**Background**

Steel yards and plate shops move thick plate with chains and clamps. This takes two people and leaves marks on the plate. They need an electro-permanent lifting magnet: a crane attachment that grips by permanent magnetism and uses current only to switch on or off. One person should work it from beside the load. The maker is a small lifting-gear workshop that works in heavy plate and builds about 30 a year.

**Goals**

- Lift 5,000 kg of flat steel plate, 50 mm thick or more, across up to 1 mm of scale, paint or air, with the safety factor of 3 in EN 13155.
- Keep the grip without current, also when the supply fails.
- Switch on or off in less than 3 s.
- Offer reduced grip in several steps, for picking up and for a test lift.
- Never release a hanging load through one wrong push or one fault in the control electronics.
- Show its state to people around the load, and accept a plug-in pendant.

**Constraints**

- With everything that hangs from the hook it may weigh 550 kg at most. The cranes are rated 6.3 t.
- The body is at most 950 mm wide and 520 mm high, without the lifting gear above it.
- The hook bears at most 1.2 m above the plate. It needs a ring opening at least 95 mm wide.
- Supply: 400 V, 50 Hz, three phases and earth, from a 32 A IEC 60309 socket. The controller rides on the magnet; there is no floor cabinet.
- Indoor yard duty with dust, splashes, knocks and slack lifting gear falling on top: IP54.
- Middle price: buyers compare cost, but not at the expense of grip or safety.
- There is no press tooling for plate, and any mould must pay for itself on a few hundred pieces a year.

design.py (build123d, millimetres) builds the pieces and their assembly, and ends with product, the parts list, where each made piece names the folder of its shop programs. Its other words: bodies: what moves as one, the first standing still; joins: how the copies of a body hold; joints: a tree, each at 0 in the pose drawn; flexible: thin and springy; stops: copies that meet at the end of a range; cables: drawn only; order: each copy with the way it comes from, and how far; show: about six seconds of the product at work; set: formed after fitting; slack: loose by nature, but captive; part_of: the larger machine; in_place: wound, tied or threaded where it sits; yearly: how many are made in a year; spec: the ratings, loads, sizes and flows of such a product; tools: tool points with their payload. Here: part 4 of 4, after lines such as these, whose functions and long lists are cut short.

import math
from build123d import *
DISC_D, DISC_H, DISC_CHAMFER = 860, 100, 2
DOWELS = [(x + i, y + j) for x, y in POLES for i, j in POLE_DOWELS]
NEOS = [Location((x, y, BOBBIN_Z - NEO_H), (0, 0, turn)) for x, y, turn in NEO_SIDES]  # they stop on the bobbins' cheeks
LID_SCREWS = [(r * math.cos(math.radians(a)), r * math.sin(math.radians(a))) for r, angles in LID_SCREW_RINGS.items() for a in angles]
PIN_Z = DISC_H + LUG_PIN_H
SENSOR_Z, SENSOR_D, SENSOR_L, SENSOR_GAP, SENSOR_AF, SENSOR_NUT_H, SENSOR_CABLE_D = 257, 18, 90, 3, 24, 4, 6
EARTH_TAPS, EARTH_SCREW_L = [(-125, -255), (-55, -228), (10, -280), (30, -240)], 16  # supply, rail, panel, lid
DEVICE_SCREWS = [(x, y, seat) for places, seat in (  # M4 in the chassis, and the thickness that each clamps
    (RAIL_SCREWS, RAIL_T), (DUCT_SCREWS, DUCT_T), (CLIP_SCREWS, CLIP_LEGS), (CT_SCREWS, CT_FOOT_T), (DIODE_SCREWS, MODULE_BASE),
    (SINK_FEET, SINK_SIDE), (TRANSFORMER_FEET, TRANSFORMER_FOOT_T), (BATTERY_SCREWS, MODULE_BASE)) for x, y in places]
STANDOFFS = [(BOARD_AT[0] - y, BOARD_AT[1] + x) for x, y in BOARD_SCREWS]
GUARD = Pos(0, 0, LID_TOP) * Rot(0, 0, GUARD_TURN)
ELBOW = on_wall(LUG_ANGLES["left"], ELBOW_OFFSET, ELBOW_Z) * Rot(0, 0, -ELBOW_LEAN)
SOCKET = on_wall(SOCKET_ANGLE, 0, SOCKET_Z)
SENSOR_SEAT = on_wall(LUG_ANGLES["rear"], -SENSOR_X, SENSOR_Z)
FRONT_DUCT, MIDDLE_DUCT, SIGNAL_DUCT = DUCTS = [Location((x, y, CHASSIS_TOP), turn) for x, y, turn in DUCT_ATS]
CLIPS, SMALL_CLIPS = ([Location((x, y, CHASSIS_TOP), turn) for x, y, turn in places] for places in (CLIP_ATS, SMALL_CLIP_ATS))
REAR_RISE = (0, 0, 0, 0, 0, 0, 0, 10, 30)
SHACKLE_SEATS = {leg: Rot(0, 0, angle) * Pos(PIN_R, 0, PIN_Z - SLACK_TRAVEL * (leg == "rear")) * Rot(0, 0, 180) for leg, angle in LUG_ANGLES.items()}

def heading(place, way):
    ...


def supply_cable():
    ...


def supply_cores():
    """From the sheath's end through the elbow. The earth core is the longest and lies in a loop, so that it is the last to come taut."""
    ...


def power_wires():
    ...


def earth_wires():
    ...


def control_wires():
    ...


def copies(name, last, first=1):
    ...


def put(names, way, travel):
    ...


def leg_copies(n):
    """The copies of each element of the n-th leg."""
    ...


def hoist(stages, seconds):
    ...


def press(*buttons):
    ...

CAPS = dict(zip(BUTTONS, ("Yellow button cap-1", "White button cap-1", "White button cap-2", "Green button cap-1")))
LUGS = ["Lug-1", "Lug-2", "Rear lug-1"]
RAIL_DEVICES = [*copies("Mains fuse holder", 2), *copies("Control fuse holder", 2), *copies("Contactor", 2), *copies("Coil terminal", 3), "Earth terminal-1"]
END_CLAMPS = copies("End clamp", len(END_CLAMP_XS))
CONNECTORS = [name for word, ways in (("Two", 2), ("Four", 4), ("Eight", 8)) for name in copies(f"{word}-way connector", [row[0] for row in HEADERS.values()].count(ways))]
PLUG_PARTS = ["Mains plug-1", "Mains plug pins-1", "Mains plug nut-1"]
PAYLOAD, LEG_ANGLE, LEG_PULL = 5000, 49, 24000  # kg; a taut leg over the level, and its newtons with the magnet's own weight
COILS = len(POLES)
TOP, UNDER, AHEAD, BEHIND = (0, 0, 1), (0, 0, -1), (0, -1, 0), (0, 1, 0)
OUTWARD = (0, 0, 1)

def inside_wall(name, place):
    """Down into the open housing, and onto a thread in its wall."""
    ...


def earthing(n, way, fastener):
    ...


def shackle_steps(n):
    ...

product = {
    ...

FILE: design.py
    # Supply rails
    #   400 V AC, 32 A, three phases and earth: plug, cable 4 G 6, gland with clamp, main switch. L3 ends there: all runs on L1 and L2, so the
    #     socket's phase order doesn't matter. Two slow 20 A fuses; wires of 4 mm2, in the front and the middle duct.
    #     Contactor 1 puts L1 on the anode of the diode module, and so passes only the half wave that magnetises; contactor 2 puts it on the
    #     cathode, and passes only the one that releases. Each is closed only while pulsing, and its second pole carries the return to L2.
    #     From between the diodes, thyristor module 1 feeds coil group A (coil terminal 1), and then module 2 group B (terminal 2).
    #     A group is six coils, 1.3 ohm; both return by terminal 3 through the current transformer. It takes 50 half waves, so switching
    #     takes 2 s. The firing angle sets the level, and holds the full one to 150 A peak, 140 kA/m in the AlNiCo. Holding takes no current.
    #   18 V AC, 2.8 A: control transformer behind a 1 A fuse in each lead, to J1 and the board's own 1 A fuse.
    #   24 V DC, 0.5 A: the board's bridge. Outputs, each on a BC817: contactor coils 0.13 A (J2), triggers (J3), white lamp (J6), beacons 0.09 A each (J7).
    #     It also feeds the slack switch (J8), whose two outputs pull the force-guided relays K1 and K2.
    #   12 V DC, 2 Ah: the battery (J10), charged with 0.1 A from the 24 V. When these fail, it feeds the beacons and the 5 V regulator through a diode,
    #     and nothing else: 0.2 A with one beacon lit. With the magnet off, the board disconnects it after a minute.
    #   5 V DC, 30 mA: the board's regulator. Inputs: current transformer (J4), buttons (J5), selector (J6), pendant (J9), and the state of relays and contactors.
    # Release is interlocked by wire: contactor 2's coil gets its 24 V only through SAFE, DEMAG, K1, K2 and contactor 1's mirror contact in series, and
    # contactor 1's only through contactor 2's mirror contact. Neither the microcontroller nor a shorted thyristor can then release a hanging load.
    # The main switch cuts all rails but the battery's, and leaves the magnet as it is. The program, for firing, levels and the watch on stuck contacts, is left out
    # Earth: the supply core, the rail, the panel and the lid each have a screw of their own in the disc. The seats are left bare.
    "cables": [supply_cable(), *supply_cores(), *power_wires(), *earth_wires(), *control_wires()],
    "order": [
        {"put": ["Disc-1"]},
        put("Wall-1", TOP, 60),
        put("Lid flange-1", TOP, 30),
        put(LUGS, TOP, 240),
        {"put": copies("Lug weld", 3), "in_place": "welded"},
        {"group": "hood", "steps": [{"put": ["Hood-1"]}, put("Drip lip-1", AHEAD, 20)]},
        put("@hood", AHEAD, 100),
        put("Socket guard-1", heading(SOCKET, OUTWARD), 110),
        put("Sensor tab-1", BEHIND, 110),
        # The weldment is milled and painted, and then lies face up, with pocket and poles degreased, until the resin has set
        put(copies("Pole dowel", len(DOWELS)), TOP, 310),
        put("Coil lead gland-1", TOP, 240),
        *[{"group": f"coil {n}", "steps": [{"put": [f"Bobbin-{n}"]}, put(copies("Coil pin", 2 * n, 2 * n - 1), UNDER, 40), {"put": [f"Coil winding-{n}"], "in_place": "wound"}]}
          for n in range(1, COILS + 1)],
        put([f"@coil {n}" for n in range(1, COILS + 1)], UNDER, 80),  # then links and leads are soldered on, and each coil's sense is tested
        put(copies("AlNiCo magnet", COILS), UNDER, 75),
        put(copies("Pole", COILS), UNDER, 50),
        put(copies("Pole screw", COILS), UNDER, 90),
        put(copies("Neodymium magnet", len(NEOS)), UNDER, 50),
        {"put": ["Potting resin-1"], "in_place": "poured"},
        {"put": copies("Resin plug", COILS), "in_place": "poured"},  # then frame, poles and resin are ground as one face
        put(["Supply cable gland-1", "Cord clamp-1"], heading(ELBOW, OUTWARD), 25),
        inside_wall("Gland lock nut-1", ELBOW),
        put("Pendant socket-1", heading(SOCKET, OUTWARD), 110),
        inside_wall("Ring nut-10", SOCKET),
        {"put": ["Proximity switch-1"], "path": [[0, -SENSOR_L, 0], [0, 0, 100]]},
        inside_wall("Sensor nut-1", SENSOR_SEAT),
        *[step for n in range(1, len(EARTH_TAPS) + 1) for step in earthing(n, TOP, f"Earth screw-{n}")],
        put(copies("Rubber mount", 4), TOP, 240),
        {"group": "board", "steps": [{"put": ["Logic board-1"]}, put(CONNECTORS, TOP, 10)]},

        {"group": "controller", "steps": [
            {"put": ["Chassis-1"]},
            put("DIN rail-1", TOP, 15),
            put(copies("Device screw", 2), TOP, 20),
            put(RAIL_DEVICES, TOP, 20),
            put(END_CLAMPS, TOP, 70),
            put([*copies("Wiring duct", len(DUCTS)), *copies("Cable clip", len(CLIPS)), *copies("Small cable clip", len(SMALL_CLIPS))], TOP, 100),
            put(["Current transformer-1", "Diode module-1", "Heat sink-1", "Control transformer-1", "Battery-1"], TOP, 100),
            put(copies("Thyristor module", 2), TOP, 60),
            put([*copies("Device screw", len(DEVICE_SCREWS), 3), *copies("Module screw", 4)], TOP, 100),
            put(copies("Standoff", len(STANDOFFS)), TOP, 20),
            put("@board", TOP, 100),
            put(copies("Board screw", len(STANDOFFS)), TOP, 40)]},
        put("@controller", TOP, 240),
        put(copies("Mount nut", 4), TOP, 240),
        {"group": "panel", "steps": [
            {"put": ["Panel-1"]},
            put("Earth stud-2", BEHIND, 20),
            *earthing(6, BEHIND, "Earth nut-2"),
            put("Panel gasket-1", BEHIND, 25),
            put(copies("Panel spacer", 4), BEHIND, 25),
            *[put([f"Push button bezel-{n}", cap], AHEAD, 25) for n, cap in enumerate(CAPS.values(), 1)],
            put(["Signal lamp body-1", "Signal lamp lens-1"], AHEAD, 50),
            put(["Main switch plate-1", "Main switch knob-1"], AHEAD, 25),
            put(copies("Ring nut", 6), BEHIND, 50),
            put([*copies("Push button contact block", 4), "Main switch block-1"], BEHIND, 40),
            put(["Selector switch body-1", "Selector switch shaft-1"], BEHIND, 70),
            put("Selector nut-1", AHEAD, 25),
            put(["Selector knob-1", "Knob collet-1"], AHEAD, 25)]},
        put("@panel", AHEAD, 140),
        put(copies("Panel sealing washer", 4), AHEAD, 70),
        put(copies("Panel screw", 4), AHEAD, 70),
        {"group": "lid", "steps": [
            {"put": ["Lid-1"]},
            put(copies("Guard leg", 2), TOP, 20),
            put("Guard roof-1", TOP, 20),
            put(["Earth stud-1", "Clip stud-1"], UNDER, 20),
            *earthing(5, UNDER, "Earth nut-1"),
            put(f"Cable clip-{len(CLIPS) + 1}", UNDER, 20),
            put("Clip nut-1", UNDER, 20),
            {"put": ["Blanking plug-1"], "path": [[0, 0, 20], list(heading(GUARD, (90, 0, 0)))]},
            *[put([f"Beacon base-{n}", f"Beacon lamp-{n}", f"{colour} beacon lens-1", f"Beacon cap-{n}"], TOP, 170) for n, colour in enumerate(("Green", "Red"), 1)],
            put(copies("Ring nut", 9, 7), UNDER, 20)]},
        put(copies("Duct cover", len(DUCTS)), TOP, 160),
        put("Lid gasket-1", TOP, 110),
        put(copies("Lid spacer", len(LID_SCREWS)), TOP, 110),
        put("@lid", TOP, 130),
        *[put([f"Bonded seal ring-{n}", f"Bonded seal lip-{n}"], TOP, 20) for n in range(1, len(LID_SCREWS) + 1)],
        put(copies("Lid screw", len(LID_SCREWS)), TOP, 30),
        *[step for n in range(3) for step in shackle_steps(n)],
        *[{"put": [name], "in_place": "threaded"} for n in range(3) for names in leg_copies(n)[1:] for name in names],
        {"put": ["Master link-1"], "in_place": "threaded"},
        put("Rating plate-1", TOP, 20),
        put(copies("Plate rivet", 2), TOP, 20),
        put(PLUG_PARTS, AHEAD, 120),
    ],
    "show": [
        {"move": {"power level": 60}, "seconds": 0.4},
        *press("pick up"),
        {"light": True, "seconds": 0.2},
        *hoist(range(1, len(REAR_RISE)), 0.25),
        *press("full mag"),
        {"light": True, "seconds": 0.5},
        *hoist(reversed(range(len(REAR_RISE) - 1)), 0.2),
        *press("safe", "demag"),
        {"move": {"main switch": 90}, "seconds": 0.4},
    ],
    "part_of": "overhead crane",  # which gives all motion; the magnet has no drive
    "tools": [{"on": "Disc-1", "at": [0, 0, 0], "payload_kg": PAYLOAD}],
    "spec": {"size": [DISC_D, DISC_D, None], "grams": 500000, "volts": 400, "ip": 54,  # the mass is an estimate from the volumes
             "loads": [{"on": name, "newtons": LEG_PULL, "way": list(heading(seat * Rot(0, -LEG_ANGLE, 0), (1, 0, 0))), "at": [seat.position.X, seat.position.Y, PIN_Z]}
                       for name, seat in zip(LUGS, SHACKLE_SEATS.values())]},
}
